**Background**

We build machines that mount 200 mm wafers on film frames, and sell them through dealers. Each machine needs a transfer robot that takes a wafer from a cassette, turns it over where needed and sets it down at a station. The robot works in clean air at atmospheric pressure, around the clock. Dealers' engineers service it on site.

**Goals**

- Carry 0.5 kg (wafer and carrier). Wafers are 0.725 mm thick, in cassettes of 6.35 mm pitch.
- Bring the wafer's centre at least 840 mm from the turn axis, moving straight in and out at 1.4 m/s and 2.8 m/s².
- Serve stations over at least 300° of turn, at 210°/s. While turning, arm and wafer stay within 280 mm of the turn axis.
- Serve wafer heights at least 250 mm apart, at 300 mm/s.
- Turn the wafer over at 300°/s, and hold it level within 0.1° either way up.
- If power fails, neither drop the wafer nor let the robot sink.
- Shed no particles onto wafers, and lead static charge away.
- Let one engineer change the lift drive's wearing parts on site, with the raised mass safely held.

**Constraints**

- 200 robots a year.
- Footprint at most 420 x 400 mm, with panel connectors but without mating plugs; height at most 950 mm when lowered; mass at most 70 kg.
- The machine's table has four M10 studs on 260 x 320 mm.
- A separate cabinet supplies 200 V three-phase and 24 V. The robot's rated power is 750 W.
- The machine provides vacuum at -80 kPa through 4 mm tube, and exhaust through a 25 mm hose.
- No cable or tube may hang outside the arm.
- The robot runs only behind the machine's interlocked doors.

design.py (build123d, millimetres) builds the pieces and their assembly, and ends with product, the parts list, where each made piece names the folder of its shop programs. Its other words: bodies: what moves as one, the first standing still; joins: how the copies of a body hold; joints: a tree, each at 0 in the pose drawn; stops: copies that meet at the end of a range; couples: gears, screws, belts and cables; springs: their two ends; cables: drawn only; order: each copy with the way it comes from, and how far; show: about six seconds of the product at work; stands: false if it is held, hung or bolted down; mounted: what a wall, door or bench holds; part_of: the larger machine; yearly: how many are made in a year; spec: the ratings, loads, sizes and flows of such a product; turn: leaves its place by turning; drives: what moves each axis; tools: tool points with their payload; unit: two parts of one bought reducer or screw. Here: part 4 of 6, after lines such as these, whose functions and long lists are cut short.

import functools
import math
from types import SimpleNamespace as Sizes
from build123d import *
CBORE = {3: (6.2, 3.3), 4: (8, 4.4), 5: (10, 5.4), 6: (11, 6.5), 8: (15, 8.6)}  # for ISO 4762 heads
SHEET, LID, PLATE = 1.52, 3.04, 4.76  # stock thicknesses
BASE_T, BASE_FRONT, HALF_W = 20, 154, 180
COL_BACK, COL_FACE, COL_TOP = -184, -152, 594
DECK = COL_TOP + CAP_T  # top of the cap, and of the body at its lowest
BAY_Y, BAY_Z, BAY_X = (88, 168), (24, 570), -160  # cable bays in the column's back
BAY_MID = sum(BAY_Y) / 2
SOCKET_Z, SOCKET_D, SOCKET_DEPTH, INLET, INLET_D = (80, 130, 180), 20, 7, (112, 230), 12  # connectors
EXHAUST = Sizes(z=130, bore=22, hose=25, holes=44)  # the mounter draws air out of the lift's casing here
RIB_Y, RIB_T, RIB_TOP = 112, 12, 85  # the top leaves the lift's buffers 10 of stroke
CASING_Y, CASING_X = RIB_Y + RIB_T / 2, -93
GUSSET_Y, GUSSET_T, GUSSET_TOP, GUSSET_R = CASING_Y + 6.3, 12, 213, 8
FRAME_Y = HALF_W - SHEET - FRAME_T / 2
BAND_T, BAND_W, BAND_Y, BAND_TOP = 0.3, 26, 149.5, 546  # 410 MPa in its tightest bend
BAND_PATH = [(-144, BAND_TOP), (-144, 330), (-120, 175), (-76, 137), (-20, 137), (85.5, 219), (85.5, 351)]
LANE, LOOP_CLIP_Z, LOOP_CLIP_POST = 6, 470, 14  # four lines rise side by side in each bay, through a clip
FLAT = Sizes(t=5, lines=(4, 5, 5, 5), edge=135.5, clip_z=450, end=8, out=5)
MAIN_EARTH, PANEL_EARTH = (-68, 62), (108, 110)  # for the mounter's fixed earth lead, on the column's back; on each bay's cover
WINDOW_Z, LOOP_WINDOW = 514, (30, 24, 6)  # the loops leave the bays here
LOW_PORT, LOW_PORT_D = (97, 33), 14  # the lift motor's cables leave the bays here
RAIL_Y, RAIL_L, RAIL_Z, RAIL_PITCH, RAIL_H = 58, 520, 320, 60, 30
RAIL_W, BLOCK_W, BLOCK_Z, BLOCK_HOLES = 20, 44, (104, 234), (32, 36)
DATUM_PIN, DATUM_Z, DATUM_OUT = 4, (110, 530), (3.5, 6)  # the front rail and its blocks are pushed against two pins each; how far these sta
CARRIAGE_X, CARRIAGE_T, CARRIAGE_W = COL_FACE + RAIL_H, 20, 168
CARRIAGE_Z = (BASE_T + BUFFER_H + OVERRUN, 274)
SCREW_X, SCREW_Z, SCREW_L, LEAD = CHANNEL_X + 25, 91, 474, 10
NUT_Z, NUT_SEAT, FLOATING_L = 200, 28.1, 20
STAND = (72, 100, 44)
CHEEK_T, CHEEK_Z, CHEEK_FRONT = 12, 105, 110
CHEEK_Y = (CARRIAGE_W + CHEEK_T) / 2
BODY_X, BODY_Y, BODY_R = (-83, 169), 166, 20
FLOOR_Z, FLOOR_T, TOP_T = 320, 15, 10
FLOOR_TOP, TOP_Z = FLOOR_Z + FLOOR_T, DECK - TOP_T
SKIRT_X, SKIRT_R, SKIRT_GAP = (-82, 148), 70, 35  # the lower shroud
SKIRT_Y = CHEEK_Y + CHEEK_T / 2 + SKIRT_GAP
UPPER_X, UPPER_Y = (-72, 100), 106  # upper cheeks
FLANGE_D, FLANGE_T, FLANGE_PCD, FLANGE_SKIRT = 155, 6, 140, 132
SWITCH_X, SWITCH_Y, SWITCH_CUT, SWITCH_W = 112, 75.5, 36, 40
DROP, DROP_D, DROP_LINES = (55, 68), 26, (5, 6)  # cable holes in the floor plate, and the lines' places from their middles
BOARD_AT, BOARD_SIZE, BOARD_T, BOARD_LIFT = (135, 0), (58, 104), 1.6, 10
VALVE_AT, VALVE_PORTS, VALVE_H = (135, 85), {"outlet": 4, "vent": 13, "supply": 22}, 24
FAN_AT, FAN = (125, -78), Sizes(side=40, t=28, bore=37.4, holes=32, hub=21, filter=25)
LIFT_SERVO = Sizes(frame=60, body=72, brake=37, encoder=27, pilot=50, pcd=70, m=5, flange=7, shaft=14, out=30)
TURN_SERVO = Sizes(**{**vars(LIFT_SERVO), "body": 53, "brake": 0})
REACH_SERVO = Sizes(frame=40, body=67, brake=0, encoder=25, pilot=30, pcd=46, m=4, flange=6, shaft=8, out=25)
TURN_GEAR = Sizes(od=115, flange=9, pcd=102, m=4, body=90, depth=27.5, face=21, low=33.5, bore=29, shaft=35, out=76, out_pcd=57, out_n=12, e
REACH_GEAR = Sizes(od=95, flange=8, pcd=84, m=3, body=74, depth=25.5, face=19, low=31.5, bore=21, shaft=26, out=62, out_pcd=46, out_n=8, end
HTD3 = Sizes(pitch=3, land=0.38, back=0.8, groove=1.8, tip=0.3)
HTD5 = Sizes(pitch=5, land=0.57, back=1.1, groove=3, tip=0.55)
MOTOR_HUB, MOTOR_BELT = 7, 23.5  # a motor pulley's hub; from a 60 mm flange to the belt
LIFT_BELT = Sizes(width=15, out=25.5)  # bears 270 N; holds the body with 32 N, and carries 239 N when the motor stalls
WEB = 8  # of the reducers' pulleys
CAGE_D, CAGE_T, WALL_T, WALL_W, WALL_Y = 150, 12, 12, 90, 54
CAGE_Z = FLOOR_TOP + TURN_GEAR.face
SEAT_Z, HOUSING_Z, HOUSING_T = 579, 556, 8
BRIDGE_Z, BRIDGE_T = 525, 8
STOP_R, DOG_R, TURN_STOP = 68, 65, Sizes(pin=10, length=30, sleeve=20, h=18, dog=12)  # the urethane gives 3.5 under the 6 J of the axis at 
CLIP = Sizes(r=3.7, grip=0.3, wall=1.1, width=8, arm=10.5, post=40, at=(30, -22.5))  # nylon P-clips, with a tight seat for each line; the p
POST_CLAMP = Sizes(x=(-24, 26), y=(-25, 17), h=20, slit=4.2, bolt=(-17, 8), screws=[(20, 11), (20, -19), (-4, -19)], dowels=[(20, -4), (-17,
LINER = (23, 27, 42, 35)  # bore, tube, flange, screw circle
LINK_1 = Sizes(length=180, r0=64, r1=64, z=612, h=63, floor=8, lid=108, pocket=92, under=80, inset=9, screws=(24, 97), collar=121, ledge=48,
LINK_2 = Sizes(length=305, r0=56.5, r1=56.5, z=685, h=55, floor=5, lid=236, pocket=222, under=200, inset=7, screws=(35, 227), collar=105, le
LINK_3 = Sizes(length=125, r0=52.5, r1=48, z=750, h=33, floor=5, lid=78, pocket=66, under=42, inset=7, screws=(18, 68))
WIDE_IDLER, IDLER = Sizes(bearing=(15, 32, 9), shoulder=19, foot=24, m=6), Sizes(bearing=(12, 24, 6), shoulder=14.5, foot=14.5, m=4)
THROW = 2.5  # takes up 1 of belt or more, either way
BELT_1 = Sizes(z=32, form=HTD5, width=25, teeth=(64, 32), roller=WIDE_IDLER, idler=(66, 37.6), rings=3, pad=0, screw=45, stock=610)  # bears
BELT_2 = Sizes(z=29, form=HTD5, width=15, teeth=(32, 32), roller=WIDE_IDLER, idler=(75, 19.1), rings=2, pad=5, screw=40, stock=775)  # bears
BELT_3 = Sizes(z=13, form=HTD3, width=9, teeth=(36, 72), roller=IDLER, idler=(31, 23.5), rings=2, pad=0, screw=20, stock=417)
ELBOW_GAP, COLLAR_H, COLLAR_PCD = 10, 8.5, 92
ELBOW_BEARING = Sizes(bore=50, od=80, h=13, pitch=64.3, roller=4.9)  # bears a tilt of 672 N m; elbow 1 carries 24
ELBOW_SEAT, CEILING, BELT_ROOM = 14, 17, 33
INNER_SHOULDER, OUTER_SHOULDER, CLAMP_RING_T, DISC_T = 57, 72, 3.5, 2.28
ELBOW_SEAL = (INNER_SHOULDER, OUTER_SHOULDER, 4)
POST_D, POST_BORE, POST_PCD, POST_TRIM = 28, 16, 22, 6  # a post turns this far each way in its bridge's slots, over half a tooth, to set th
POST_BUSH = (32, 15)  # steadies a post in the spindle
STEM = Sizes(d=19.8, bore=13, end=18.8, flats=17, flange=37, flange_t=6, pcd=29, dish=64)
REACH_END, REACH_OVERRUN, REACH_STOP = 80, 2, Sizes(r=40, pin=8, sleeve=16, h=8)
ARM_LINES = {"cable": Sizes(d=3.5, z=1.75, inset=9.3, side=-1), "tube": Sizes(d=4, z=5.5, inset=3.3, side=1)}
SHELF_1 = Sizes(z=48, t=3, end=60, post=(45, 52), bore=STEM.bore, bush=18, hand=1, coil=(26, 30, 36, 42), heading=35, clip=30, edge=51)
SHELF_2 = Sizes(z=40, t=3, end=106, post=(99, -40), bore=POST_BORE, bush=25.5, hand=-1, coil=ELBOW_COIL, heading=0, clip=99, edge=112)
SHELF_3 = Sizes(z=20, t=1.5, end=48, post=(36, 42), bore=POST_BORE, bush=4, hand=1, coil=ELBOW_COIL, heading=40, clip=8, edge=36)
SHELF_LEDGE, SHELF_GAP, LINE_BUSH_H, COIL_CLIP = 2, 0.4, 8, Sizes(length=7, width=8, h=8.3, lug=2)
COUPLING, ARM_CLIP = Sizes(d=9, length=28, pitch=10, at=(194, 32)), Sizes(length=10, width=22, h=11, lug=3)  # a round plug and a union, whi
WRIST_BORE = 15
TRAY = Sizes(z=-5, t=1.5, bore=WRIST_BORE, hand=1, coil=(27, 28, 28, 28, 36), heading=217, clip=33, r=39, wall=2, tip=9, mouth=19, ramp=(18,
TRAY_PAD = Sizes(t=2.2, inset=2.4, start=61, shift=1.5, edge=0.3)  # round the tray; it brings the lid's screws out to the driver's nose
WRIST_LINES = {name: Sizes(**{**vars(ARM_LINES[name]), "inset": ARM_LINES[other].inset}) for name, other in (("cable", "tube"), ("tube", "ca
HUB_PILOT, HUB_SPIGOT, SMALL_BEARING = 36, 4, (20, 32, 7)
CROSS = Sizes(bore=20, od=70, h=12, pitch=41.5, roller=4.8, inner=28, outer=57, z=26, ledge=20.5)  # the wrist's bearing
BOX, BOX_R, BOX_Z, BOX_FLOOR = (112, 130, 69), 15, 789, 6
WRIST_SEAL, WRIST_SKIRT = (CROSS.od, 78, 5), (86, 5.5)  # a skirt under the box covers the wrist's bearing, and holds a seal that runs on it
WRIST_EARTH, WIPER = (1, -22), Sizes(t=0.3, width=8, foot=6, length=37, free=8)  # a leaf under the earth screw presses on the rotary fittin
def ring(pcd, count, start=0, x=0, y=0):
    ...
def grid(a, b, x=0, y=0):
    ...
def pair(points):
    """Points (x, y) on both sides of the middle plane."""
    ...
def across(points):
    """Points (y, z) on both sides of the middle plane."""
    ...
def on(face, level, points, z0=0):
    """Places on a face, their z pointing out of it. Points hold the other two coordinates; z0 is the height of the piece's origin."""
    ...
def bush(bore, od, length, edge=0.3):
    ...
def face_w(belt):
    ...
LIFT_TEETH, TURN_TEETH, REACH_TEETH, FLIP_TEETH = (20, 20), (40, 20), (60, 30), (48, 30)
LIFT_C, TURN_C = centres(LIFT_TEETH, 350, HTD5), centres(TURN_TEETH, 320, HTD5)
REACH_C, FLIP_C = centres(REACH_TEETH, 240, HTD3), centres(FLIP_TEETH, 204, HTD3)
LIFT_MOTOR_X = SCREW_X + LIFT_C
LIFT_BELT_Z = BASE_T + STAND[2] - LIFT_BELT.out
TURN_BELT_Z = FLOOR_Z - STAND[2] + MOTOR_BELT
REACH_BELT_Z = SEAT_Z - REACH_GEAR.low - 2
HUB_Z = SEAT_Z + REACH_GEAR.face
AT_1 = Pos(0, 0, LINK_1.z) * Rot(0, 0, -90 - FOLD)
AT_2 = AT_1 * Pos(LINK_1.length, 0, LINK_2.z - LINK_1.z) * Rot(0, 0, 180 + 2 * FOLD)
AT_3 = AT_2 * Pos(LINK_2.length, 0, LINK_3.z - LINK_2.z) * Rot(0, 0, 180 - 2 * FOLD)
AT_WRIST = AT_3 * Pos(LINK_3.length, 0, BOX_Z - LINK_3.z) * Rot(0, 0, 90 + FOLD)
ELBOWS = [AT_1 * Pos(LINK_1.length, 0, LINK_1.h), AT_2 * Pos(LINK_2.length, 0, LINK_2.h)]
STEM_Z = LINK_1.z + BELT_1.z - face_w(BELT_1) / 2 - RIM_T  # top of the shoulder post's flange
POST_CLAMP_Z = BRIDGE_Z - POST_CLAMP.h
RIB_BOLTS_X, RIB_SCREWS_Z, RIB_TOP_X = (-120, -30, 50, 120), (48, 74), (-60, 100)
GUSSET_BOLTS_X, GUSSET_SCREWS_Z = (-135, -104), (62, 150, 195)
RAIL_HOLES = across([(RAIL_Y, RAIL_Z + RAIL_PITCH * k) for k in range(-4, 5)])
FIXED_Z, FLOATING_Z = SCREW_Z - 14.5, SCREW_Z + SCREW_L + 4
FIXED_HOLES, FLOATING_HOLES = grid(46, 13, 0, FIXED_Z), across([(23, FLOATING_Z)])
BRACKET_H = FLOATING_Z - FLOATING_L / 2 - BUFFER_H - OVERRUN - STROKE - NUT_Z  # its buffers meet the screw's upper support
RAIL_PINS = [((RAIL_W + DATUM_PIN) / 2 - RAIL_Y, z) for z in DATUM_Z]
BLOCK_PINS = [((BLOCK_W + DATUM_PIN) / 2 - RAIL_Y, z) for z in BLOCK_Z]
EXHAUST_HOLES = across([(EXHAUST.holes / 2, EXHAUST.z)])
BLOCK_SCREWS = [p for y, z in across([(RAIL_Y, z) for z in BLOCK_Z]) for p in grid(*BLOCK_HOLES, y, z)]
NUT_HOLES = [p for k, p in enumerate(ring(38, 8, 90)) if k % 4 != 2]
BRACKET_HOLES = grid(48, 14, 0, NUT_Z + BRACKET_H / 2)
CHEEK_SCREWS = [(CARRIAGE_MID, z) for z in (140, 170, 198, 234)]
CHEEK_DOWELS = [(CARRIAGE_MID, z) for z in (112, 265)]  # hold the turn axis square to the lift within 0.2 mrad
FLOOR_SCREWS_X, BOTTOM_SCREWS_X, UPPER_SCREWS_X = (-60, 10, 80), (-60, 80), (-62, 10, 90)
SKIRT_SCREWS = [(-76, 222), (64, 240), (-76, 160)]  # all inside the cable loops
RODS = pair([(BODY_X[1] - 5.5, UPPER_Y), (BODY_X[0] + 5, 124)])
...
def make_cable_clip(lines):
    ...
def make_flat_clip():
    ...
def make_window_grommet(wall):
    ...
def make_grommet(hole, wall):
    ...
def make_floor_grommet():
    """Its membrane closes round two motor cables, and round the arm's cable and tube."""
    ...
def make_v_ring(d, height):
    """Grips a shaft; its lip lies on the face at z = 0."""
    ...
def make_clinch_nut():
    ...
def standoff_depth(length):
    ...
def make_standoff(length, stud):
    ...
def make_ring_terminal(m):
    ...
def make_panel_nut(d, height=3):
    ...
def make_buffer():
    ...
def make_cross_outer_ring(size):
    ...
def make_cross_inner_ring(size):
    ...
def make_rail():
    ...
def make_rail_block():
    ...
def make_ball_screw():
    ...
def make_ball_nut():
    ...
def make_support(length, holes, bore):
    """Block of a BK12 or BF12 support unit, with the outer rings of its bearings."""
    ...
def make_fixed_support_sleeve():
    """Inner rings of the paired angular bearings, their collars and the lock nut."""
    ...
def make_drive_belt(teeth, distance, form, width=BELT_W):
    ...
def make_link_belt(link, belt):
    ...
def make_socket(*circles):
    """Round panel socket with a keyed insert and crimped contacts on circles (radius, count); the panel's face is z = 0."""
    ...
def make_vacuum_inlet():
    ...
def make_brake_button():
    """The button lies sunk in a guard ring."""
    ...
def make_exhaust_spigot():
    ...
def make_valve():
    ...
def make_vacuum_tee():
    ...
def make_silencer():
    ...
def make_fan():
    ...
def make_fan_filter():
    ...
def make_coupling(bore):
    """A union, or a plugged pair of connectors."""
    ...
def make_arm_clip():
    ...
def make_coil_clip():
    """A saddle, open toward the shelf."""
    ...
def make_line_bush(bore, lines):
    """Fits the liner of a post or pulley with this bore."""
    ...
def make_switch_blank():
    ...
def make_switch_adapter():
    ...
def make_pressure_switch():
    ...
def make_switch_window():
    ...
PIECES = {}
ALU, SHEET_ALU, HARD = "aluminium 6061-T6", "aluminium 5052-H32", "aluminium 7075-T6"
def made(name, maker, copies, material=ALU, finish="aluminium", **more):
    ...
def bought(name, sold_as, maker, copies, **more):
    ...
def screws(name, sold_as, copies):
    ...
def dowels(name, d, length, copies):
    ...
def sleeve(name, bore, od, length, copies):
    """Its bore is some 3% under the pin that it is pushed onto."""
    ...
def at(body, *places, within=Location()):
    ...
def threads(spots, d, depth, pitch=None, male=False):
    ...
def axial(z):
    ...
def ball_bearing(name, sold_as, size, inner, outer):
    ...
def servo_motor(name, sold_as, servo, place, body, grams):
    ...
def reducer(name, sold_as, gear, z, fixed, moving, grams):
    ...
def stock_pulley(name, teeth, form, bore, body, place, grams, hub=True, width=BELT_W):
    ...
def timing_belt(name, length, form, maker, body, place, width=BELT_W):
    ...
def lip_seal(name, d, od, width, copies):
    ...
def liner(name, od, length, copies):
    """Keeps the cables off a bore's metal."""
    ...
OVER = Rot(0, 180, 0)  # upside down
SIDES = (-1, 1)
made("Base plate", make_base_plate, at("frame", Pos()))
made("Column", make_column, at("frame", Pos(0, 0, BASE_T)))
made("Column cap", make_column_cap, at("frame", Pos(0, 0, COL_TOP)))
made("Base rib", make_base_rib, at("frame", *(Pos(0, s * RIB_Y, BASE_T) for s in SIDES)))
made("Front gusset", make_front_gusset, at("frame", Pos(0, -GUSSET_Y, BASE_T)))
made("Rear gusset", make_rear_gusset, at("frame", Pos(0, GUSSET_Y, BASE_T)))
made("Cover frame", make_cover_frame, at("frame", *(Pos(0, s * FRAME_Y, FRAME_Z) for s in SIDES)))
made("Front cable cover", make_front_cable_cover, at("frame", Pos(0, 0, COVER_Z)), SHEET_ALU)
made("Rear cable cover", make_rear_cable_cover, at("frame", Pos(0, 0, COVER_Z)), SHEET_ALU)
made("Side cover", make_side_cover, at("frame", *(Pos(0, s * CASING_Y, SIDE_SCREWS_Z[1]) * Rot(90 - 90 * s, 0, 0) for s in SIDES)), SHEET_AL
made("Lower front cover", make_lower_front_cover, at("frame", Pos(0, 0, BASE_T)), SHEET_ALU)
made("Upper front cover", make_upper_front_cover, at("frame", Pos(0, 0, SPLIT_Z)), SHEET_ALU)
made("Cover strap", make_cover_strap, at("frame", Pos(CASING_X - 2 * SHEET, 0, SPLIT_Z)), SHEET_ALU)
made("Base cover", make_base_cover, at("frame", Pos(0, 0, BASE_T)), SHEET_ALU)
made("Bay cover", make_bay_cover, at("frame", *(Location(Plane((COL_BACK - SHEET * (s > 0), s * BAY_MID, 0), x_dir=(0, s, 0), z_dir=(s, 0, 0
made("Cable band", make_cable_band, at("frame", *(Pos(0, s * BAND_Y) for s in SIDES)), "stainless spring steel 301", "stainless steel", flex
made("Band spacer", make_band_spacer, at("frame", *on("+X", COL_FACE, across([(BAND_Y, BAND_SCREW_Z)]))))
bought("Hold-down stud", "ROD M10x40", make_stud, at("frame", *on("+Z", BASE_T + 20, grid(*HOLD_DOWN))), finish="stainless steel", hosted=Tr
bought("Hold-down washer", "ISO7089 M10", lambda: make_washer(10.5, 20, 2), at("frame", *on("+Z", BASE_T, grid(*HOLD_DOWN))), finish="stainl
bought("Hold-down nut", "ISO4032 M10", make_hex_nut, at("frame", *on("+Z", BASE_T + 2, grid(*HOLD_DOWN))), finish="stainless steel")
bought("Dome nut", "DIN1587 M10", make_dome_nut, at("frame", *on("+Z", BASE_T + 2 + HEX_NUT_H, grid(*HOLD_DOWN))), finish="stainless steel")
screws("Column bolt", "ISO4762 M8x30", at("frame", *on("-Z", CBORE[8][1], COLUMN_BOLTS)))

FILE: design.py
screws("Rib bolt", "ISO4762 M6x25", at("frame", *on("-Z", CBORE[6][1], pair([(x, RIB_Y) for x in RIB_BOLTS_X]))))
screws("Rib screw", "ISO4762 M6x20", at("frame", *on("-X", BAY_X, across([(RIB_Y, z) for z in RIB_SCREWS_Z]))))
screws("Gusset bolt", "ISO4762 M6x25", at("frame", *on("-Z", CBORE[6][1], pair([(x, GUSSET_Y) for x in GUSSET_BOLTS_X]))))
screws("Gusset screw", "ISO4762 M6x20", at("frame", *on("-X", BAY_X, across([(GUSSET_Y, z) for z in GUSSET_SCREWS_Z]))))
screws("Cap screw", "ISO4762 M3x10", at("frame", *on("+Z", DECK - CBORE[3][1], CAP_SCREWS)))
screws("Frame screw", "ISO4762 M3x8", at("frame", *on("+Z", DECK - CBORE[3][1], pair([(x, FRAME_Y) for x in FRAME_SCREWS_X]) + FRONT_TOP)))
screws("Cable cover screw", "ISO7380 M3x6", at("frame", *on("-Y", -HALF_W, COVER_SCREWS), *on("+Y", HALF_W, COVER_SCREWS)))
screws("Side cover screw", "ISO4762 M3x12", at("frame", *on("-X", BAY_X, across([(SIDE_SCREWS_Y, z) for z in SIDE_SCREWS_Z]))))
bought("Side cover nut", "CLINCH M3", make_clinch_nut, at("frame", *on("+X", COL_FACE + SHEET, across([(SIDE_SCREWS_Y, z) for z in SIDE_SCREWS_Z]))))
bought("Front cover nut", "CLINCH M3", make_clinch_nut, at("frame", *on("-Z", COL_TOP - SHEET, FRONT_TOP)))
bought("Strap nut", "CLINCH M3", make_clinch_nut, at("frame", *on("-X", CASING_X - 2 * SHEET, STRAP_HOLES)))
screws("Strap screw", "ISO7380 M3x6", at("frame", *on("+X", CASING_X, STRAP_HOLES)))
screws("Front cover screw", "ISO7380 M3x8", at("frame", *on("+Z", BASE_T + SHEET, FRONT_FOOT)))
screws("Base cover screw", "ISO7380 M3x8", at("frame", *on("+Z", RIB_TOP + SHEET, pair([(x, RIB_Y) for x in RIB_TOP_X]))))
screws("Bay cover screw", "ISO7380 M3x8", at("frame", *on("-X", COL_BACK - SHEET, across([(BAY_MID + y, z) for y, z in BAY_SCREWS]))))
screws("Band screw", "ISO7380 M3x16", at("frame", *on("+X", BAND_PATH[0][0] + BAND_T / 2, across([(BAND_Y + y, BAND_SCREW_Z) for y in BAND_HOLES]))))
SOCKETS, PANEL = across([(BAND_Y, z) for z in SOCKET_Z]), COL_BACK - SHEET
BRASS = {"material": "brass", "finish": "nickel"}
SHELL = {**BRASS, "grams": 30, "threads": threads(axial(0), SOCKET_D, SOCKET_DEPTH, 1, True)}
bought("Power socket", "round panel power connector M20x1, 8 poles, each keyed differently, 630 V 9 A", lambda: make_socket((5.5, 8)), at("frame", *on("-X", PANEL, SOCKETS[:3:2])), **SHELL)
bought("Signal socket", "round panel connector M20x1, 12 poles, each keyed differently, 63 V 3 A", lambda: make_socket((5.5, 9), (2, 3)), at("frame", *on("-X", PANEL, [SOCKETS[1], *SOCKETS[3:]])), **SHELL)
bought("Socket nut", "hex lock nut M20x1", lambda: make_panel_nut(SOCKET_D), at("frame", *on("+X", COL_BACK, SOCKETS)), **BRASS, grams=4, threads=threads(axial(3), SOCKET_D, 3, 1))
BUTTON_AT, INLET_AT = on("-X", PANEL, across([INLET]))
bought("Brake release button", "panel push button 12 mm in a guard ring, momentary, 24 V 2 A", make_brake_button, at("frame", BUTTON_AT), **BRASS, grams=12, threads=threads(axial(0), INLET_D, 7, 1, True))
bought("Vacuum inlet", "bulkhead push-in elbow M12x1 for 4 mm tube", make_vacuum_inlet, at("frame", INLET_AT), **BRASS, grams=14, threads=threads(axial(0), INLET_D, 7, 1, True))
bought("Inlet nut", "hex lock nut M12x1", lambda: make_panel_nut(INLET_D), at("frame", *on("+X", COL_BACK, across([INLET]))), **BRASS, grams=2, threads=threads(axial(3), INLET_D, 3, 1))
screws("Panel earth screw", "ISO7380 M4x8", at("frame", *on("-X", PANEL, across([PANEL_EARTH]))))
bought("Panel earth nut", "ISO4032 M4", lambda: make_panel_nut(4, 3.2), at("frame", *on("+X", COL_BACK + 0.8, across([PANEL_EARTH]))))
bought("Exhaust spigot", "flanged hose spigot for 25 mm hose, two holes 44 apart", make_exhaust_spigot, at("frame", *on("-X", COL_BACK, [(0, EXHAUST.z)])), material="aluminium 6061", finish="aluminium", grams=17)
screws("Exhaust screw", "ISO4762 M4x10", at("frame", *on("-X", COL_BACK - 3, EXHAUST_HOLES)))

# Lift
RAIL = "profile rail and carriage 20, standard, with end seals and long-life lubricators, 520 long, 17.8 kN"
BALL_SCREW = "ball screw and nut 16 x 10, with wipers and long-life lubricator, thread 474 long, 10.8 kN"
FIXED_UNIT, FLOATING_UNIT = "fixed support unit BK12 with paired angular bearings and lock nut", "floating support unit BF12 with bearing 6000"
STEEL, BLACK = {"material": "bearing steel", "finish": "ground steel"}, {"material": "steel", "finish": "blackened steel"}
URETHANE = {"material": "rubber", "finish": "#c8902a plastic", "grams": 7, "threads": threads(axial(0), 4, 5.5, male=True)}
bought("Rail", RAIL, make_rail, at("frame", *(Pos(COL_FACE, s * RAIL_Y, RAIL_Z) for s in SIDES)), **STEEL, grams=1150)
bought("Rail block", RAIL, make_rail_block, at("lift", *(Pos(COL_FACE, s * RAIL_Y, z) for s in SIDES for z in BLOCK_Z)), **STEEL, grams=300, threads=threads(on("+X", RAIL_H, grid(*BLOCK_HOLES)), 5, 6))
screws("Rail screw", "ISO4762 M5x20", at("frame", *on("+X", COL_FACE + 9, RAIL_HOLES)))
dowels("Rail pin", DATUM_PIN, 12, at("frame", *on("+X", COL_FACE + DATUM_OUT[0] - 12, RAIL_PINS)))
dowels("Block pin", DATUM_PIN, 12, at("lift", *on("-X", CARRIAGE_X - DATUM_OUT[1] + 12, BLOCK_PINS)))
bought("Ball screw", BALL_SCREW, make_ball_screw, at("lift screw", Pos(SCREW_X, 0, SCREW_Z)), **STEEL, grams=735, threads=threads(axial(-22), 12, 14, 1, True))
bought("Ball nut", BALL_SCREW, make_ball_nut, at("lift", Pos(SCREW_X, 0, NUT_Z)), **STEEL, grams=241)
bought("Fixed support", FIXED_UNIT, lambda: make_support(25, grid(46, 13), 19.4), at("frame", Pos(SCREW_X, 0, FIXED_Z)), **BLACK, grams=360)
bought("Fixed support bearings", FIXED_UNIT, make_fixed_support_sleeve, at("lift screw", Pos(SCREW_X, 0, SCREW_Z)), **STEEL, grams=55, threads=threads(axial(-27.5), 12, 8, 1))
bought("Floating support", FLOATING_UNIT, lambda: make_support(FLOATING_L, across([(23, 0)]), 17.4), at("frame", Pos(SCREW_X, 0, FLOATING_Z)), **BLACK, grams=290)
bought("Floating support bearing", FLOATING_UNIT, lambda: plain(bush(10, 17, 8)), at("lift screw", Pos(SCREW_X, 0, SCREW_Z + SCREW_L)), **STEEL, grams=10)
screws("Support screw", "ISO4762 M6x35", at("frame", *on("+X", SCREW_X + 1, FIXED_HOLES + FLOATING_HOLES)))
bought("Lift buffer", "urethane buffer 15 x 18, M4 stud", make_buffer, at("frame", *on("+Z", BASE_T, BUFFERS)) + at("lift", *on("+Z", NUT_Z + BRACKET_H, TOP_BUFFERS), within=Pos(SCREW_X, 0)), **URETHANE)
AT_LIFT_MOTOR, AT_TURN_MOTOR = Pos(LIFT_MOTOR_X, 0, BASE_T + STAND[2]) * OVER, Pos(TURN_C, 0, FLOOR_Z - STAND[2])
made("Motor stand", make_motor_stand, at("frame", Pos(LIFT_MOTOR_X, 0, BASE_T)) + at("lift", Pos(TURN_C, 0, FLOOR_Z) * OVER))
screws("Lift stand screw", "ISO4762 M6x55", at("frame", *on("+Z", BASE_T + STAND[2] + 1.6, [(LIFT_MOTOR_X + x, y) for x, y in STAND_HOLES])))
screws("Turn stand screw", "ISO4762 M6x55", at("lift", *on("-Z", FLOOR_Z - STAND[2] - 1.6, [(TURN_C + x, y) for x, y in STAND_HOLES])))
bought("Lift stand washer", "ISO7089 M6", lambda: make_washer(6.4, 12, 1.6), at("frame", *on("+Z", BASE_T + STAND[2], [(LIFT_MOTOR_X + x, y) for x, y in STAND_HOLES])))
bought("Turn stand washer", "ISO7089 M6", lambda: make_washer(6.4, 12, 1.6), at("lift", *on("-Z", FLOOR_Z - STAND[2], [(TURN_C + x, y) for x, y in STAND_HOLES])))
servo_motor("Lift", "AC servomotor 400 W 200 V, 1.27 N m, 3000 rpm, 5000 at most, 60 flange, 24 V spring brake, 17-bit batteryless multi-turn absolute encoder", LIFT_SERVO, AT_LIFT_MOTOR, "frame", (850, 330, 70, 450))
stock_pulley("Lift motor pulley", LIFT_TEETH[1], HTD5, LIFT_SERVO.shaft, "lift rotor", AT_LIFT_MOTOR * Pos(0, 0, LIFT_BELT.out), 33, width=LIFT_BELT.width)
stock_pulley("Screw pulley", LIFT_TEETH[0], HTD5, 10, "lift screw", Pos(SCREW_X, 0, LIFT_BELT_Z) * OVER, 35, width=LIFT_BELT.width)
timing_belt("Lift belt", 350, HTD5, lambda: make_drive_belt(LIFT_TEETH, LIFT_C, HTD5, LIFT_BELT.width), "frame", Pos(SCREW_X, 0, LIFT_BELT_Z), LIFT_BELT.width)
made("Nut bracket", make_nut_bracket, at("lift", Pos(SCREW_X, 0, NUT_Z)))
made("Carriage plate", make_carriage_plate, at("lift", Pos(CARRIAGE_X, 0, CARRIAGE_Z[0])))
made("Lower cheek", make_lower_cheek, at("lift", *(Pos(0, s * CHEEK_Y, CHEEK_Z) for s in SIDES)))
made("Bottom plate", make_bottom_plate, at("lift", Pos(0, 0, CHEEK_Z - PLATE)))
made("Lower shroud", make_lower_shroud, at("lift", Pos(0, 0, CHEEK_Z - PLATE)), SHEET_ALU)
screws("Ball nut screw", "ISO4762 M5x20", at("lift", *on("-Z", NUT_Z - 10, [(SCREW_X + x, y) for x, y in NUT_HOLES])))
screws("Block screw", "ISO4762 M5x20", at("lift", *on("+X", CARRIAGE_X + CARRIAGE_T - CBORE[5][1], BLOCK_SCREWS)))
screws("Nut bracket screw", "ISO4762 M6x25", at("lift", *on("+X", CARRIAGE_X + CARRIAGE_T - CBORE[6][1], BRACKET_HOLES)))
CHEEK_OUT = CHEEK_Y + CHEEK_T / 2
screws("Cheek screw", "ISO4762 M6x25", at("lift", *on("-Y", -CHEEK_OUT, CHEEK_SCREWS), *on("+Y", CHEEK_OUT, CHEEK_SCREWS)))
dowels("Cheek dowel", 6, 24, at("lift", *on("-Y", 24 - CHEEK_OUT, CHEEK_DOWELS), *on("+Y", CHEEK_OUT - 24, CHEEK_DOWELS)))
screws("Bottom plate screw", "ISO10642 M4x12", at("lift", *on("-Z", CHEEK_Z - PLATE, pair([(x, CHEEK_Y) for x in BOTTOM_SCREWS_X]))))


def standoffs(name, length, copies, stud=6):
    bought(name, f"male-female hexagon standoff M3 x {length} + {stud}, 5.5 across flats, brass", lambda: make_standoff(length, stud), copies, **BRASS, grams=round(0.2 * length + 0.2, 1),
           threads=threads(axial(-0.75), 3, stud - 0.75, male=True) + threads(axial(length), 3, standoff_depth(length)))


standoffs("Shroud standoff", SKIRT_GAP, at("lift", *on("-Y", -CHEEK_OUT, SKIRT_SCREWS), *on("+Y", CHEEK_OUT, SKIRT_SCREWS)))
screws("Lower shroud screw", "ISO7380 M3x6", at("lift", *on("-Y", -SKIRT_Y - SHEET, SKIRT_SCREWS), *on("+Y", SKIRT_Y + SHEET, SKIRT_SCREWS)))

# Body and turn drive
made("Floor plate", make_floor_plate, at("lift", Pos(0, 0, FLOOR_Z)))
made("Upper cheek", make_upper_cheek, at("lift", *(Pos(0, s * UPPER_Y, FLOOR_TOP) for s in SIDES)))
made("Handle pocket", make_handle_pocket, at("lift", *(Pos(0, s * (UPPER_Y + CHEEK_T / 2)) * Rot(0, 0, 90 - 90 * s) for s in SIDES)))
made("Stay rod", make_stay_rod, at("lift", *on("+Z", FLOOR_TOP, RODS)))
made("Front body shroud", make_front_body_shroud, at("lift", Pos(0, 0, FLOOR_Z)), SHEET_ALU)
made("Rear body shroud", make_rear_body_shroud, at("lift", Pos(0, 0, FLOOR_Z)), SHEET_ALU)
made("Top plate", make_top_plate, at("lift", Pos(0, 0, TOP_Z)))
made("Shoulder flange", make_shoulder_flange, at("lift", Pos(0, 0, DECK)))
made("Band anchor", make_band_anchor, at("lift", *(Pos(ANCHOR_X, s * ANCHOR_Y, FLOOR_TOP) for s in SIDES)))
made("Body board", make_body_board, at("lift", Pos(*BOARD_AT, FLOOR_TOP + BOARD_LIFT)), "FR4", "green plastic")
screws("Floor screw", "ISO4762 M6x20", at("lift", *on("+Z", FLOOR_TOP - CBORE[6][1], pair([(x, CHEEK_Y) for x in FLOOR_SCREWS_X]))))
screws("Upper cheek screw", "ISO4762 M5x20", at("lift", *on("-Z", FLOOR_Z + CBORE[5][1], pair([(x, UPPER_Y) for x in UPPER_SCREWS_X]))))
screws("Handle screw", "ISO4762 M4x20", at("lift", *on("+Y", CHEEK_T / 2 - UPPER_Y, GRIP_SCREWS), *on("-Y", UPPER_Y - CHEEK_T / 2, GRIP_SCREWS)))
screws("Rod foot screw", "ISO4762 M3x20", at("lift", *on("-Z", FLOOR_Z, RODS)))
screws("Rod top screw", "ISO4762 M3x12", at("lift", *on("+Z", DECK - CBORE[3][1], RODS)))
screws("Top plate screw", "ISO4762 M4x16", at("lift", *on("+Z", DECK - CBORE[4][1], pair([(x, UPPER_Y) for x in UPPER_SCREWS_X]))))
screws("Flange screw", "ISO4762 M3x10", at("lift", *on("+Z", DECK + FLANGE_T - CBORE[3][1], ring(FLANGE_PCD, 8))))
screws("Body shroud screw", "ISO7380 M3x8", at("lift", *on("+X", BODY_X[1], SHROUD_SCREWS), *on("-X", BODY_X[0], SHROUD_SCREWS[::3])))
screws("Anchor screw", "ISO4762 M4x35", at("lift", *on("+Z", FLOOR_TOP + ANCHOR[2], pair([(ANCHOR_X + x, ANCHOR_Y + y) for x, y in ANCHOR_BOLTS]))))
screws("Band end screw", "ISO7380 M3x6", at("lift", *on("+X", ANCHOR_X + BAND_T, across([(BAND_Y + y, ANCHOR_SCREW_Z) for y in BAND_HOLES]))))
standoffs("Board standoff", BOARD_LIFT, at("lift", *on("+Z", FLOOR_TOP, BOARD_POSTS)))
BOARD_TOP = FLOOR_TOP + BOARD_LIFT + BOARD_T
screws("Board screw", "ISO4762 M3x6", at("lift", *on("+Z", BOARD_TOP, BOARD_POSTS)))
EARTHS = (at("lift", Pos(*EARTH_STUD, FLOOR_TOP), Pos(*DRAIN_STUD, FLOOR_TOP) * Rot(0, 0, 90))
          + at("frame", *(spot * Rot(0, 0, 180 * (spot.position.Y < 0)) for spot in on("-X", BAY_X, FRAME_EARTHS))))
AT_WRIST_EARTH, AT_MAIN_EARTH = AT_WRIST * Pos(*WRIST_EARTH, BOX_FLOOR + WIPER.t) * Rot(0, 0, 180), on("-X", COL_BACK, [MAIN_EARTH])[0] * Rot(0, 0, 90)
PANEL_EARTHS = at("frame", *(spot * Rot(0, 0, 90 - 90 * s) for s, spot in zip(SIDES, on("+X", COL_BACK, across([PANEL_EARTH])))))
bought("Earth terminal", "serrated tinned ring terminal M4 for 1.5 mm2", lambda: make_ring_terminal(4), EARTHS + PANEL_EARTHS + at("wrist", AT_WRIST_EARTH), material="copper", finish="tin", grams=0.6)
screws("Earth screw", "ISO4762 M4x8", [(body, place * Pos(0, 0, 0.8)) for body, place in EARTHS])
screws("Wrist earth screw", "ISO4762 M4x6", at("wrist", AT_WRIST_EARTH * Pos(0, 0, 0.8)))
bought("Main earth terminal", "serrated tinned ring terminal M6 for 6 mm2", lambda: make_ring_terminal(6), at("frame", AT_MAIN_EARTH), material="copper", finish="tin", grams=2.2)
screws("Main earth screw", "ISO4762 M6x12", at("frame", AT_MAIN_EARTH * Pos(0, 0, 1.2)))


def loop_clips(body, face, x, z):
    return at(body, *(spot * Rot(0, 0, 90 - 90 * s) for s, spot in zip(SIDES, on(face, x, across([(LOOP_CLIP_Y, z)])))))


LOOP_CLIPS = loop_clips("frame", "-X", BAY_X - LOOP_CLIP_POST, LOOP_CLIP_Z)
FLAT_CLIPS = loop_clips("frame", "+X", COL_FACE, FLAT.clip_z) + loop_clips("lift", "+X", ANCHOR_X + CLIP_SPACER, ANCHOR_CLIP_Z)
bought("Flat clip", "nylon P-clip for a flat cable 19 x 5, M3", make_flat_clip, FLAT_CLIPS, material="nylon", finish="white plastic", grams=0.7)
screws("Column clip screw", "ISO4762 M3x8", [(body, place * Pos(0, 0, 2 * CLIP.wall)) for body, place in FLAT_CLIPS[:2]])
standoffs("Loop clip standoff", LOOP_CLIP_POST, loop_clips("frame", "-X", BAY_X, LOOP_CLIP_Z))
bought("Loop clip spacer", f"aluminium spacer 3.2 x 7 x {CLIP_SPACER}", lambda: make_washer(3.2, 7, CLIP_SPACER), loop_clips("lift", "+X", ANCHOR_X, ANCHOR_CLIP_Z), material="aluminium 6061", finish="aluminium", grams=0.2)
bought("Loop clip", "nylon P-clip with seats for one 4 mm and three 5 mm lines, M3", lambda: make_cable_clip(FLAT.lines), LOOP_CLIPS, material="nylon", finish="white plastic", grams=1.1)
screws("Bay clip screw", "ISO4762 M3x6", [(body, place * Pos(0, 0, 2 * CLIP.wall)) for body, place in LOOP_CLIPS])
screws("Anchor clip screw", "ISO4762 M3x10", [(body, place * Pos(0, 0, 2 * CLIP.wall)) for body, place in FLAT_CLIPS[2:]])
bought("Port grommet", "EPDM grommet for a 14 hole in an 8 wall", lambda: make_grommet(LOW_PORT_D, COL_FACE - BAY_X), at("frame", *on("+X", BAY_X, across([LOW_PORT]))), material="rubber", finish="black rubber", grams=1.4)
bought("Floor grommet", "split EPDM grommet with a membrane, for a 26 hole in a 15 wall", make_floor_grommet, at("lift", *(Pos(DROP[0], s * DROP[1], FLOOR_Z) * Rot(0, 0, 90 - 90 * s) for s in SIDES)),
       material="rubber", finish="black rubber", grams=4.9)
bought("Window grommet", "EPDM grommet for a 30 x 24 opening in an 8 wall", lambda: make_window_grommet(COL_FACE - BAY_X), at("frame", *on("+X", BAY_X, across([(BAND_Y, WINDOW_Z)]))),
       material="rubber", finish="black rubber", grams=3.3)
bought("Vacuum valve", "3/2 solenoid valve 24 V 1 W, normally open, with check valve and filter, push-in 4 mm", make_valve, at("lift", Pos(*VALVE_AT, FLOOR_TOP)), material="PBT-GF30", finish="light grey plastic", grams=70)
screws("Valve screw", "ISO4762 M3x10", at("lift", *on("+Z", FLOOR_TOP + 3, [(VALVE_AT[0] + x, VALVE_AT[1] + y) for x, y in VALVE_HOLES])))
PORTS = {port: Pos(VALVE_AT[0] + x, VALVE_AT[1], FLOOR_TOP + VALVE_H) for port, x in VALVE_PORTS.items()}
bought("Vacuum tee", "plug-in tee with a 4 mm stem, push-in for 4 mm tube", make_vacuum_tee, at("lift", PORTS["outlet"]), material="PBT-GF30", finish="light grey plastic", grams=2)
bought("Vent filter", "plug-in silencer of porous polyethylene, 4 mm stem", make_silencer, at("lift", PORTS["vent"]), material="HDPE", finish="white plastic", grams=0.5)
bought("Fan filter", "pleated HEPA filter cassette 40 x 40 x 25, 220 cm2 of PTFE membrane, 220 Pa at 6 m3/h", make_fan_filter, at("lift", Pos(*FAN_AT, FLOOR_TOP)), material="PP", finish="white plastic", grams=14)
bought("Fan", "high-pressure fan 40 x 40 x 28, 24 V 6.2 W, 340 Pa blocked, 35 m3/h free", make_fan, at("lift", Pos(*FAN_AT, FLOOR_TOP + FAN.filter)), material="PBT-GF30", finish="black plastic", grams=47)
screws("Fan screw", "ISO4762 M3x60", at("lift", *on("+Z", FLOOR_TOP + FAN.filter + FAN.t, FAN_HOLES), within=Pos(*FAN_AT)))
SWITCH, AT_SWITCH = "digital pressure switch -101 kPa, 24 V, 30 square, with panel adapter", at("lift", Pos(SWITCH_X, -SWITCH_Y, DECK))
bought("Pressure switch", SWITCH, make_pressure_switch, AT_SWITCH, material="PBT-GF30", finish="#27366b plastic", grams=40)
bought("Switch adapter", SWITCH, make_switch_adapter, AT_SWITCH, material="acetal (POM)", finish="black plastic", grams=6)
bought("Switch window", "snap-on front cover for a 40 square panel adapter", make_switch_window, AT_SWITCH, material="PC", finish="clear", grams=2.4)
bought("Switch blank", "snap-in blanking cap for a 36 square cut-out", make_switch_blank, at("lift", Pos(SWITCH_X, SWITCH_Y, DECK)), material="acetal (POM)", finish="black plastic", grams=12)
bought("Turn stop", "hardened dowel pin 10 m6 x 30, steel, ISO 8734", lambda: make_dowel(TURN_STOP.pin, TURN_STOP.length), at("lift", Pos(-STOP_R, 0, FLOOR_TOP + TURN_STOP.h - TURN_STOP.length)), **STEEL, grams=18)
sleeve("Turn stop sleeve", TURN_STOP.pin, TURN_STOP.sleeve, TURN_STOP.h, at("lift", Pos(-STOP_R, 0, FLOOR_TOP)))
servo_motor("Turn", "AC servomotor 200 W 200 V, 0.64 N m, 3000 rpm, 5000 at most, 60 flange, 17-bit batteryless multi-turn absolute encoder", TURN_SERVO, AT_TURN_MOTOR, "lift", (600, 230, 70))
stock_pulley("Turn motor pulley", TURN_TEETH[1], HTD5, TURN_SERVO.shaft, "turn rotor", AT_TURN_MOTOR * Pos(0, 0, MOTOR_BELT), 27)
reducer("Turn", "strain wave reducer, hollow unit 25, 50 to 1, 39 N m, bore 29", TURN_GEAR, FLOOR_TOP, "lift", "turn", (1428, 420, 200))
made("Turn pulley", make_turn_pulley, at("turn input", Pos(0, 0, FLOOR_TOP - TURN_GEAR.low)))
timing_belt("Turn belt", 320, HTD5, lambda: make_drive_belt(TURN_TEETH, TURN_C, HTD5), "lift", Pos(0, 0, TURN_BELT_Z))

# Turn cage and shoulder drive
CAGE_TOP, AT_REACH_MOTOR = CAGE_Z + CAGE_T, Pos(REACH_C, 0, BRIDGE_Z)
made("Turn plate", make_turn_plate, at("turn", Pos(0, 0, CAGE_Z)))
made("Cable liner", make_cable_liner, at("turn", Pos(0, 0, CAGE_TOP)), "acetal (POM)", "white plastic")
made("Cage wall", make_cage_wall, at("turn", *(Pos(0, s * WALL_Y, CAGE_TOP) * Rot(0, 0, 90 - 90 * s) for s in SIDES)))
made("Reach bridge", make_reach_bridge, at("turn", Pos(0, 0, BRIDGE_Z)))
made("Reach housing", make_reach_housing, at("turn", Pos(0, 0, HOUSING_Z)))
made("Reach pulley", make_reach_pulley, at("reach input", Pos(0, 0, SEAT_Z - REACH_GEAR.low)))
made("Shoulder hub", make_shoulder_hub, at("link 1", AT_1 * Pos(0, 0, -HUB_H)))
bought("Shoulder seal", "V-ring V-60A, axial dust lip seal for shafts of 58 to 63, FKM", lambda: make_v_ring(REACH_GEAR.out, LINK_1.z - DECK - FLANGE_T), at("link 1", Pos(0, 0, DECK + FLANGE_T)),
       material="rubber FKM", finish="black rubber", grams=9)
screws("Turn plate screw", "ISO4762 M4x12", at("turn", *on("+Z", CAGE_TOP - 5.4, ring(TURN_GEAR.out_pcd, TURN_GEAR.out_n))))
bought("Turn dog", "hardened dowel pin 12 m6 x 30, steel, ISO 8734", lambda: make_dowel(TURN_STOP.dog, TURN_STOP.length), at("turn", *on("-Z", CAGE_TOP, [(DOG_R, 0)])), **STEEL, grams=26)
screws("Liner screw", "ISO4762 M3x10", at("turn", *on("+Z", CAGE_TOP + 3, ring(LINER[3], 3))))
standoffs("Clip standoff", CLIP.post, at("turn", Pos(*CLIP.at, CAGE_TOP)))
bought("Cable clip", "nylon P-clip with seats for two 5 mm cables, M3", lambda: make_cable_clip((5, 5)), at("turn", Pos(*CLIP.at, CAGE_TOP + CLIP.post) * Rot(0, 0, -90)), material="nylon", finish="white plastic", grams=0.7)
screws("Clip screw", "ISO4762 M3x6", at("turn", Pos(*CLIP.at, CAGE_TOP + CLIP.post + 2 * CLIP.wall)))
dowels("Wall dowel", 4, 14, at("turn", *on("-Z", CAGE_TOP + 7.5, WALL_DOWELS), *on("+Z", HOUSING_Z - 7.5, WALL_DOWELS)))

screws("Wall foot screw", "ISO4762 M4x16", at("turn", *on("-Z", CAGE_Z - 0.7 + CBORE[4][1], pair([(x, WALL_Y) for x in WALL_SCREWS_X]))))
screws("Wall top screw", "ISO4762 M4x12", at("turn", *on("+Z", HOUSING_Z + HOUSING_T - CBORE[4][1], pair([(x, WALL_Y) for x in WALL_SCREWS_X]))))
screws("Reach bridge screw", "ISO4762 M4x16", at("turn", *(p for face, s in (("-Y", -1), ("+Y", 1)) for p in on(face, s * (WALL_Y + WALL_T / 2 - CBORE[4][1]), [(x, BRIDGE_Z + BRIDGE_T / 2) for x in BRIDGE_SCREWS_X]))))
BRIDGE_END = WALL_Y - WALL_T / 2
dowels("Bridge dowel", 4, 14, at("turn", *(p for face, s in (("-Y", -1), ("+Y", 1)) for p in on(face, s * (BRIDGE_END - 7.5), [(0, BRIDGE_Z + BRIDGE_T / 2)]))))
made("Post clamp", make_post_clamp, at("turn", Pos(0, 0, POST_CLAMP_Z)), HARD)
dowels("Post clamp dowel", 5, 12, at("turn", *on("+Z", BRIDGE_Z - 6, POST_CLAMP.dowels)))
screws("Post clamp screw", "ISO4762 M4x12", at("turn", *on("+Z", BRIDGE_Z + BRIDGE_T - CBORE[4][1], POST_CLAMP.screws)))
screws("Post clamp bolt", "ISO4762 M6x30", at("turn", *on("+Y", POST_CLAMP.y[1], [POST_CLAMP.bolt]), within=Pos(0, 0, POST_CLAMP_Z)))
servo_motor("Reach", "AC servomotor 100 W 200 V, 0.32 N m, 3000 rpm, 5000 at most, 40 flange, 17-bit batteryless multi-turn absolute encoder", REACH_SERVO, AT_REACH_MOTOR, "turn", (330, 130, 40))
bought("Reach motor washer", "ISO7089 M4", lambda: make_washer(4.3, 9, 0.8), at("turn", *on("+Z", BRIDGE_Z + BRIDGE_T, REACH_BOLTS)))
bought("Reach motor nut", "ISO4032 M4", lambda: make_panel_nut(4, 3.2), at("turn", *on("+Z", BRIDGE_Z + BRIDGE_T + 0.8, REACH_BOLTS)))
stock_pulley("Reach motor pulley", REACH_TEETH[1], HTD3, REACH_SERVO.shaft, "reach rotor", Pos(REACH_C, 0, REACH_BELT_Z), 24)
reducer("Reach", "strain wave reducer, hollow unit 20, 50 to 1, 25 N m, bore 21", REACH_GEAR, SEAT_Z, "turn", "link 1", (938, 276, 120))
PIECES["Reach reducer output"].copies = at("link 1", AT_1 * Pos(0, 0, SEAT_Z - LINK_1.z))
timing_belt("Reach belt", 240, HTD3, lambda: make_drive_belt(REACH_TEETH, REACH_C, HTD3), "turn", Pos(0, 0, REACH_BELT_Z))
AT_POST_BEARING = Pos(0, 0, HUB_Z + HUB_SEAT)
ball_bearing("Post bearing", "BEARING 6804", SMALL_BEARING, at("turn", AT_POST_BEARING), at("link 1", AT_POST_BEARING))
screws("Hub screw", "ISO4762 M4x25", at("link 1", *on("+Z", LINK_1.floor - 2.4, ring(REACH_GEAR.out_pcd, REACH_GEAR.out_n)), within=AT_1))
dowels("Hub dowel", 3, 12, at("link 1", AT_1 * Pos(*HUB_DOWEL[0], -7)))
AT_STEM = Pos(0, 0, STEM_Z)
made("Shoulder post", make_shoulder_post, at("turn", AT_STEM), "stainless steel 303", "stainless steel")
liner("Shoulder liner", STEM.bore, STEM_TOP - STEM_FOOT, at("turn", AT_STEM * Pos(0, 0, STEM_FOOT)))
made("Shoulder belt flange", make_shoulder_belt_flange, at("turn", AT_STEM), SHEET_ALU)
made("Shoulder pulley", make_shoulder_pulley, at("turn", AT_STEM * Pos(0, 0, SHEET)), HARD)
screws("Shoulder pulley screw", "ISO4762 M4x16", at("turn", *on("+Z", SHEET + WEB, STEM_SCREWS), within=AT_STEM))
dowels("Shoulder pulley dowel", 4, 14, at("turn", *on("+Z", -STEM.flange_t, STEM_DOWELS), within=AT_STEM))
dowels("Reach dog", REACH_STOP.pin, 20, at("turn", *on("-Z", LINK_1.z + LINK_1.floor + 21, REACH_DOG)))
dowels("Reach stop", REACH_STOP.pin, 16, at("link 1", *on("+Z", 0.5, REACH_STOPS), within=AT_1))
sleeve("Reach stop sleeve", REACH_STOP.pin, REACH_STOP.sleeve, REACH_STOP.h, at("link 1", *on("+Z", LINK_1.floor, REACH_STOPS), within=AT_1))

# Arm: each link carries a belt round a still pulley, which a post ties to the body before it
ARM = [("First", LINK_1, BELT_1, AT_1, "link 1"), ("Second", LINK_2, BELT_2, AT_2, "link 2"), ("Third", LINK_3, BELT_3, AT_3, "link 3")]
LINK_MAKERS = [(make_first_link, make_first_top_lid, make_first_bottom_lid, make_first_eccentric), (make_second_link, make_second_top_lid, make_second_bottom_lid, make_second_eccentric),
               (make_third_link, make_third_top_lid, make_third_bottom_lid, make_third_eccentric)]
for (nth, link, belt, place, body), makers in zip(ARM, LINK_MAKERS):
    stud, pad = place * Pos(*belt.idler, link.floor + belt.pad), TRAY_PAD.t if link is LINK_3 else 0
    made(f"{nth} link", makers[0], at(body, place))
    made(f"{nth} top lid", makers[1], at(body, place * Pos(0, 0, link.h - LID)))
    made(f"{nth} bottom lid", makers[2], at(body, place))
    made(f"{nth} eccentric", makers[3], at(body, stud), "stainless steel 303", "stainless steel")
    timing_belt(f"{nth} belt", belt.stock, belt.form, functools.partial(make_link_belt, link, belt), body, place * Pos(0, 0, belt.z), belt.width)
    screws(f"{nth} eccentric screw", f"{'ISO7380' if link is LINK_3 else 'ISO4762'} M{belt.roller.m}x{belt.screw}", at(body, stud * Pos(THROW, 0, eccentric_height(link, belt))))
    screws(f"{nth} top lid screw", "ISO10642 M3x8", at(body, *on("+Z", link.h, lid_screws(link)), within=place))
    screws(f"{nth} bottom lid screw", f"ISO10642 M3x{8 + round(pad)}", at(body, *on("-Z", -pad, under_screws(link)), within=place))
IDLERS = [Sizes(nth=nth, roller=belt.roller, body=body, place=place * Pos(*belt.idler, z)) for nth, _, belt, place, body in ARM for z in idler_rings(belt)]
for name, code, roller in (("Wide idler", 6002, WIDE_IDLER), ("Idler", 6901, IDLER)):
    these = [(f"idler {k + 1}", idler) for k, idler in enumerate(IDLERS) if idler.roller is roller]
    ball_bearing(name, f"BEARING {code}", roller.bearing, [(idler.body, idler.place) for _, idler in these], [(body, idler.place) for body, idler in these])
    for k, (_, idler) in enumerate(these):
        idler.rings = f"{name} inner ring-{k + 1}", f"{name} outer ring-{k + 1}"
CARRIERS, CARRIED = list(zip(("link 1", "link 2"), ELBOWS)), [("link 2", AT_2 * Pos(0, 0, -ELBOW_GAP)), ("link 3", AT_3 * Pos(0, 0, -ELBOW_GAP))]


def in_both(elbows, *places):
    return [(body, elbow * place) for body, elbow in elbows for place in places]


made("First collar", make_first_collar, CARRIERS[:1])
made("Second collar", make_second_collar, CARRIERS[1:])
made("First elbow post", make_first_elbow_post, CARRIERS[:1], HARD, "grey steel")
made("Second elbow post", make_second_elbow_post, CARRIERS[1:], HARD, "grey steel")
made("Spindle", make_spindle, CARRIED, HARD)
made("Clamp ring", make_clamp_ring, in_both(CARRIED, Pos(0, 0, DRIVEN_TOP)), HARD)
made("Driven pulley", make_driven_pulley, CARRIED[:1], HARD)
made("Narrow driven pulley", make_narrow_driven_pulley, CARRIED[1:], HARD)
BELT_FLANGES = [(body, elbow * Pos(0, 0, DRIVEN_TOP - face_w(belt) - DISC_T)) for (body, elbow), belt in zip(CARRIED, (BELT_1, BELT_2))]
BRIDGES = [(body, elbow * Pos(0, 0, -link.ledge - PLATE)) for (body, elbow), link in zip(CARRIERS, (LINK_1, LINK_2))]
made("Elbow belt flange", make_elbow_belt_flange, BELT_FLANGES)
made("Post bridge", make_post_bridge, BRIDGES)
for (nth, link, *_), (_, _, next_belt, *_), carrier, flange, length in zip(ARM, ARM[1:], CARRIERS, BELT_FLANGES, (40, 30)):
    liner(f"{nth} elbow liner", POST_BORE, post_top(next_belt) + link.ledge + PLATE, in_both([carrier], Pos(0, 0, -link.ledge - PLATE)))
    screws(f"{nth} driven screw", f"ISO10642 M3x{length}", in_both([flange], *on("-Z", 0, DRIVEN_SCREWS)))
ELBOW_ROLLERS = "crossed roller bearing 50 x 80 x 13, split outer ring, preloaded, static 20.9 kN"
bought("Elbow bearing outer ring", ELBOW_ROLLERS, lambda: make_cross_outer_ring(ELBOW_BEARING), in_both(CARRIERS, Pos(0, 0, -ELBOW_SEAT)), **STEEL, grams=157)
bought("Elbow bearing inner ring", ELBOW_ROLLERS, lambda: make_cross_inner_ring(ELBOW_BEARING), in_both(CARRIED, Pos(0, 0, -ELBOW_SEAT)), **STEEL, grams=113)
lip_seal("Elbow seal", *ELBOW_SEAL, in_both(CARRIERS, Pos(0, 0, CLAMP_Z)))
screws("Collar screw", "ISO4762 M4x12", in_both(CARRIERS, *on("+Z", COLLAR_H - CBORE[4][1], COLLAR_SCREWS)))
dowels("Driven dowel", 3, 16, in_both(CARRIED, *on("-Z", SPINDLE_END + 6, DRIVEN_DOWELS)))
screws("Elbow post screw", "ISO7380 M3x12", in_both(BRIDGES, *on("-Z", 0, ring(POST_PCD, 6, 30))))
screws("Post bridge screw", "ISO4762 M4x12", in_both(BRIDGES, *on("-Z", 0, BRIDGE_HOLES)))
screws("Spindle screw", "ISO10642 M4x10", in_both(CARRIED, *on("+Z", ELBOW_GAP + LINK_2.floor, SPINDLE_SCREWS)))

bought("Post bush", f"polymer plain bush {POST_D} x {POST_BUSH[0]} x {POST_BUSH[1]}, dry running", lambda: plain(bush(POST_D + 0.06, POST_BUSH[0] + 0.04, POST_BUSH[1])),
       in_both(CARRIED, Pos(0, 0, SPINDLE_TOP - POST_BUSH[1])), material="acetal (POM)", finish="#d8c860 plastic", grams=4)
dowels("Spindle dowel", 3, 10, in_both(CARRIED, Pos(*DOWEL[0], SPINDLE_NECK)))
SHELVES = (SHELF_1, SHELF_2, SHELF_3)


def quarter(shelf, k):
    """Points from a coil's axis to where it lies after so many quarter turns."""
    return Rot(0, 0, shelf.heading - 90 * shelf.hand * (len(shelf.coil) - k))


LINE_BUSHES, COIL_CLIPS = [], []
for (nth, link, _, place, body), shelf, maker, carrier in zip(ARM, SHELVES, (make_first_shelf, make_second_shelf, make_third_shelf), ("turn", "link 1", "link 2")):
    top, length = shelf.z + shelf.t, round(shelf.t + 4.6)
    made(f"{nth} shelf", maker, at(body, place * Pos(0, 0, shelf.z)), "acetal (POM)", "white plastic")
    standoffs(f"{nth} shelf standoff", shelf.z - link.floor, at(body, *on("+Z", link.floor, shelf_posts(shelf)), within=place), 5)
    screws(f"{nth} shelf screw", f"ISO7380 M3x{length}", at(body, place * Pos(*shelf.post, top)))
    screws(f"{nth} coil clip screw", f"ISO7380 M3x{length + COIL_CLIP.lug}", at(body, place * Pos(*shelf_posts(shelf)[0], top + COIL_CLIP.lug)))
    LINE_BUSHES += at(carrier, place * quarter(shelf, 0) * Pos(0, 0, shelf.bush))
    COIL_CLIPS += at(body, place * way_out(shelf, shelf.clip))
# The wrist's grommet turns with the pulley and winds the coil's inner end; a clip on the lid holds the outer end
AT_TRAY = AT_3 * TRAY_AXIS
AT_WRIST_GROMMET = AT_TRAY * quarter(TRAY, 0) * Pos(0, 0, WRIST_LOW + WRIST_RECESS)
COIL_CLIPS += at("link 3", AT_3 * TRAY_CLIP)
bought("Wrist coil clip washer", "ISO7089 M3", lambda: make_washer(3.2, 7, 0.5), at("link 3", AT_3 * TRAY_SCREW * Pos(0, 0, COIL_CLIP.lug)))
screws("Wrist coil clip screw", "ISO4762 M3x8", at("link 3", AT_3 * TRAY_SCREW * Pos(0, 0, COIL_CLIP.lug + 0.5)))
for name, bore, lines, copies in (("Shoulder grommet", STEM.bore, ARM_LINES, LINE_BUSHES[:1]), ("Elbow grommet", POST_BORE, ARM_LINES, LINE_BUSHES[1:]),
                                  ("Wrist grommet", WRIST_BORE, WRIST_LINES, at("wrist", AT_WRIST_GROMMET))):
    bought(name, f"split EPDM gland insert {bore - 1} x {LINE_BUSH_H}, with two holes", functools.partial(make_line_bush, bore, lines), copies, material="rubber", finish="black rubber", grams=round(bore ** 2 / 180, 1))
bought("Coil clip", "nylon saddle clip for a 3.5 and a 4 mm line, M3", make_coil_clip, COIL_CLIPS, material="nylon", finish="white plastic", grams=0.5)
# The lines part once, at the end of link 2's floor, which a hand reaches under either lid
AT_COUPLING = AT_2 * Pos(*COUPLING.at, LINK_2.floor)
AT_PLUG, AT_UNION = at("link 2", *on("+X", -COUPLING.length / 2, across([(COUPLING.pitch / 2, ARM_CLIP.h / 2)])), within=AT_COUPLING)
bought("Arm union", "straight push-in union for 4 mm tube, 9 across", lambda: make_coupling(ARM_LINES["tube"].d), [AT_UNION], material="PBT-GF30", finish="light grey plastic", grams=2.5)
bought("Arm plug", "round push-pull in-line connector pair, 9 across, 9 poles, keyed, 50 V 2 A", lambda: make_coupling(ARM_LINES["cable"].d), [AT_PLUG], **BRASS, grams=11)
bought("Arm clip", "nylon P-clip with two 9 mm seats, M3", make_arm_clip, at("link 2", AT_COUPLING), material="nylon", finish="white plastic", grams=1.5)
screws("Arm clip screw", "ISO4762 M3x8", at("link 2", *on("+Z", LINK_2.floor + ARM_CLIP.lug, ARM_CLIP_SCREW), within=AT_2))

# Wrist
CROSSED, AT_CROSS = "bolted crossed roller bearing 20 x 70 x 12, static 8.35 kN", AT_3 * Pos(LINK_3.length, 0, CROSS.z)
UNDER_WRIST = AT_WRIST * Pos(0, 0, LINK_3.z - BOX_Z)
bought("Wrist bearing outer ring", CROSSED, lambda: make_cross_outer_ring(CROSS), at("link 3", AT_CROSS), **STEEL, grams=205)
bought("Wrist bearing inner ring", CROSSED, lambda: make_cross_inner_ring(CROSS), at("wrist", UNDER_WRIST * Pos(0, 0, CROSS.z)), **STEEL, grams=85, threads=threads(on("+Z", CROSS.h, ring(CROSS.inner, 6)), 3, CROSS.h))
screws("Wrist bearing screw", "ISO4762 M3x14", at("link 3", *on("+Z", CROSS.h - CBORE[3][1], ring(CROSS.outer, 6)), within=AT_CROSS))
made("Wrist pulley", make_wrist_pulley, at("wrist", UNDER_WRIST))
screws("Wrist pulley screw", "ISO4762 M3x16", at("wrist", *on("-Z", WRIST_LOW + WRIST_RECESS, ring(CROSS.inner, 6)), within=UNDER_WRIST))
made("Wrist belt flange", make_wrist_belt_flange, at("wrist", UNDER_WRIST * Pos(0, 0, WRIST_LOW - DISC_T)))
screws("Wrist flange screw", "ISO10642 M3x8", at("wrist", *on("-Z", WRIST_LOW - DISC_T, WRIST_FLANGE_SCREWS), within=UNDER_WRIST))
liner("Wrist liner", WRIST_BORE, CROSS.z + 3 - WRIST_LOW - WRIST_RECESS, at("wrist", UNDER_WRIST * Pos(0, 0, WRIST_LOW + WRIST_RECESS)))
made("Wrist box", make_wrist_box, at("wrist", AT_WRIST))
lip_seal("Wrist seal", *WRIST_SEAL, at("wrist", AT_WRIST * OVER))
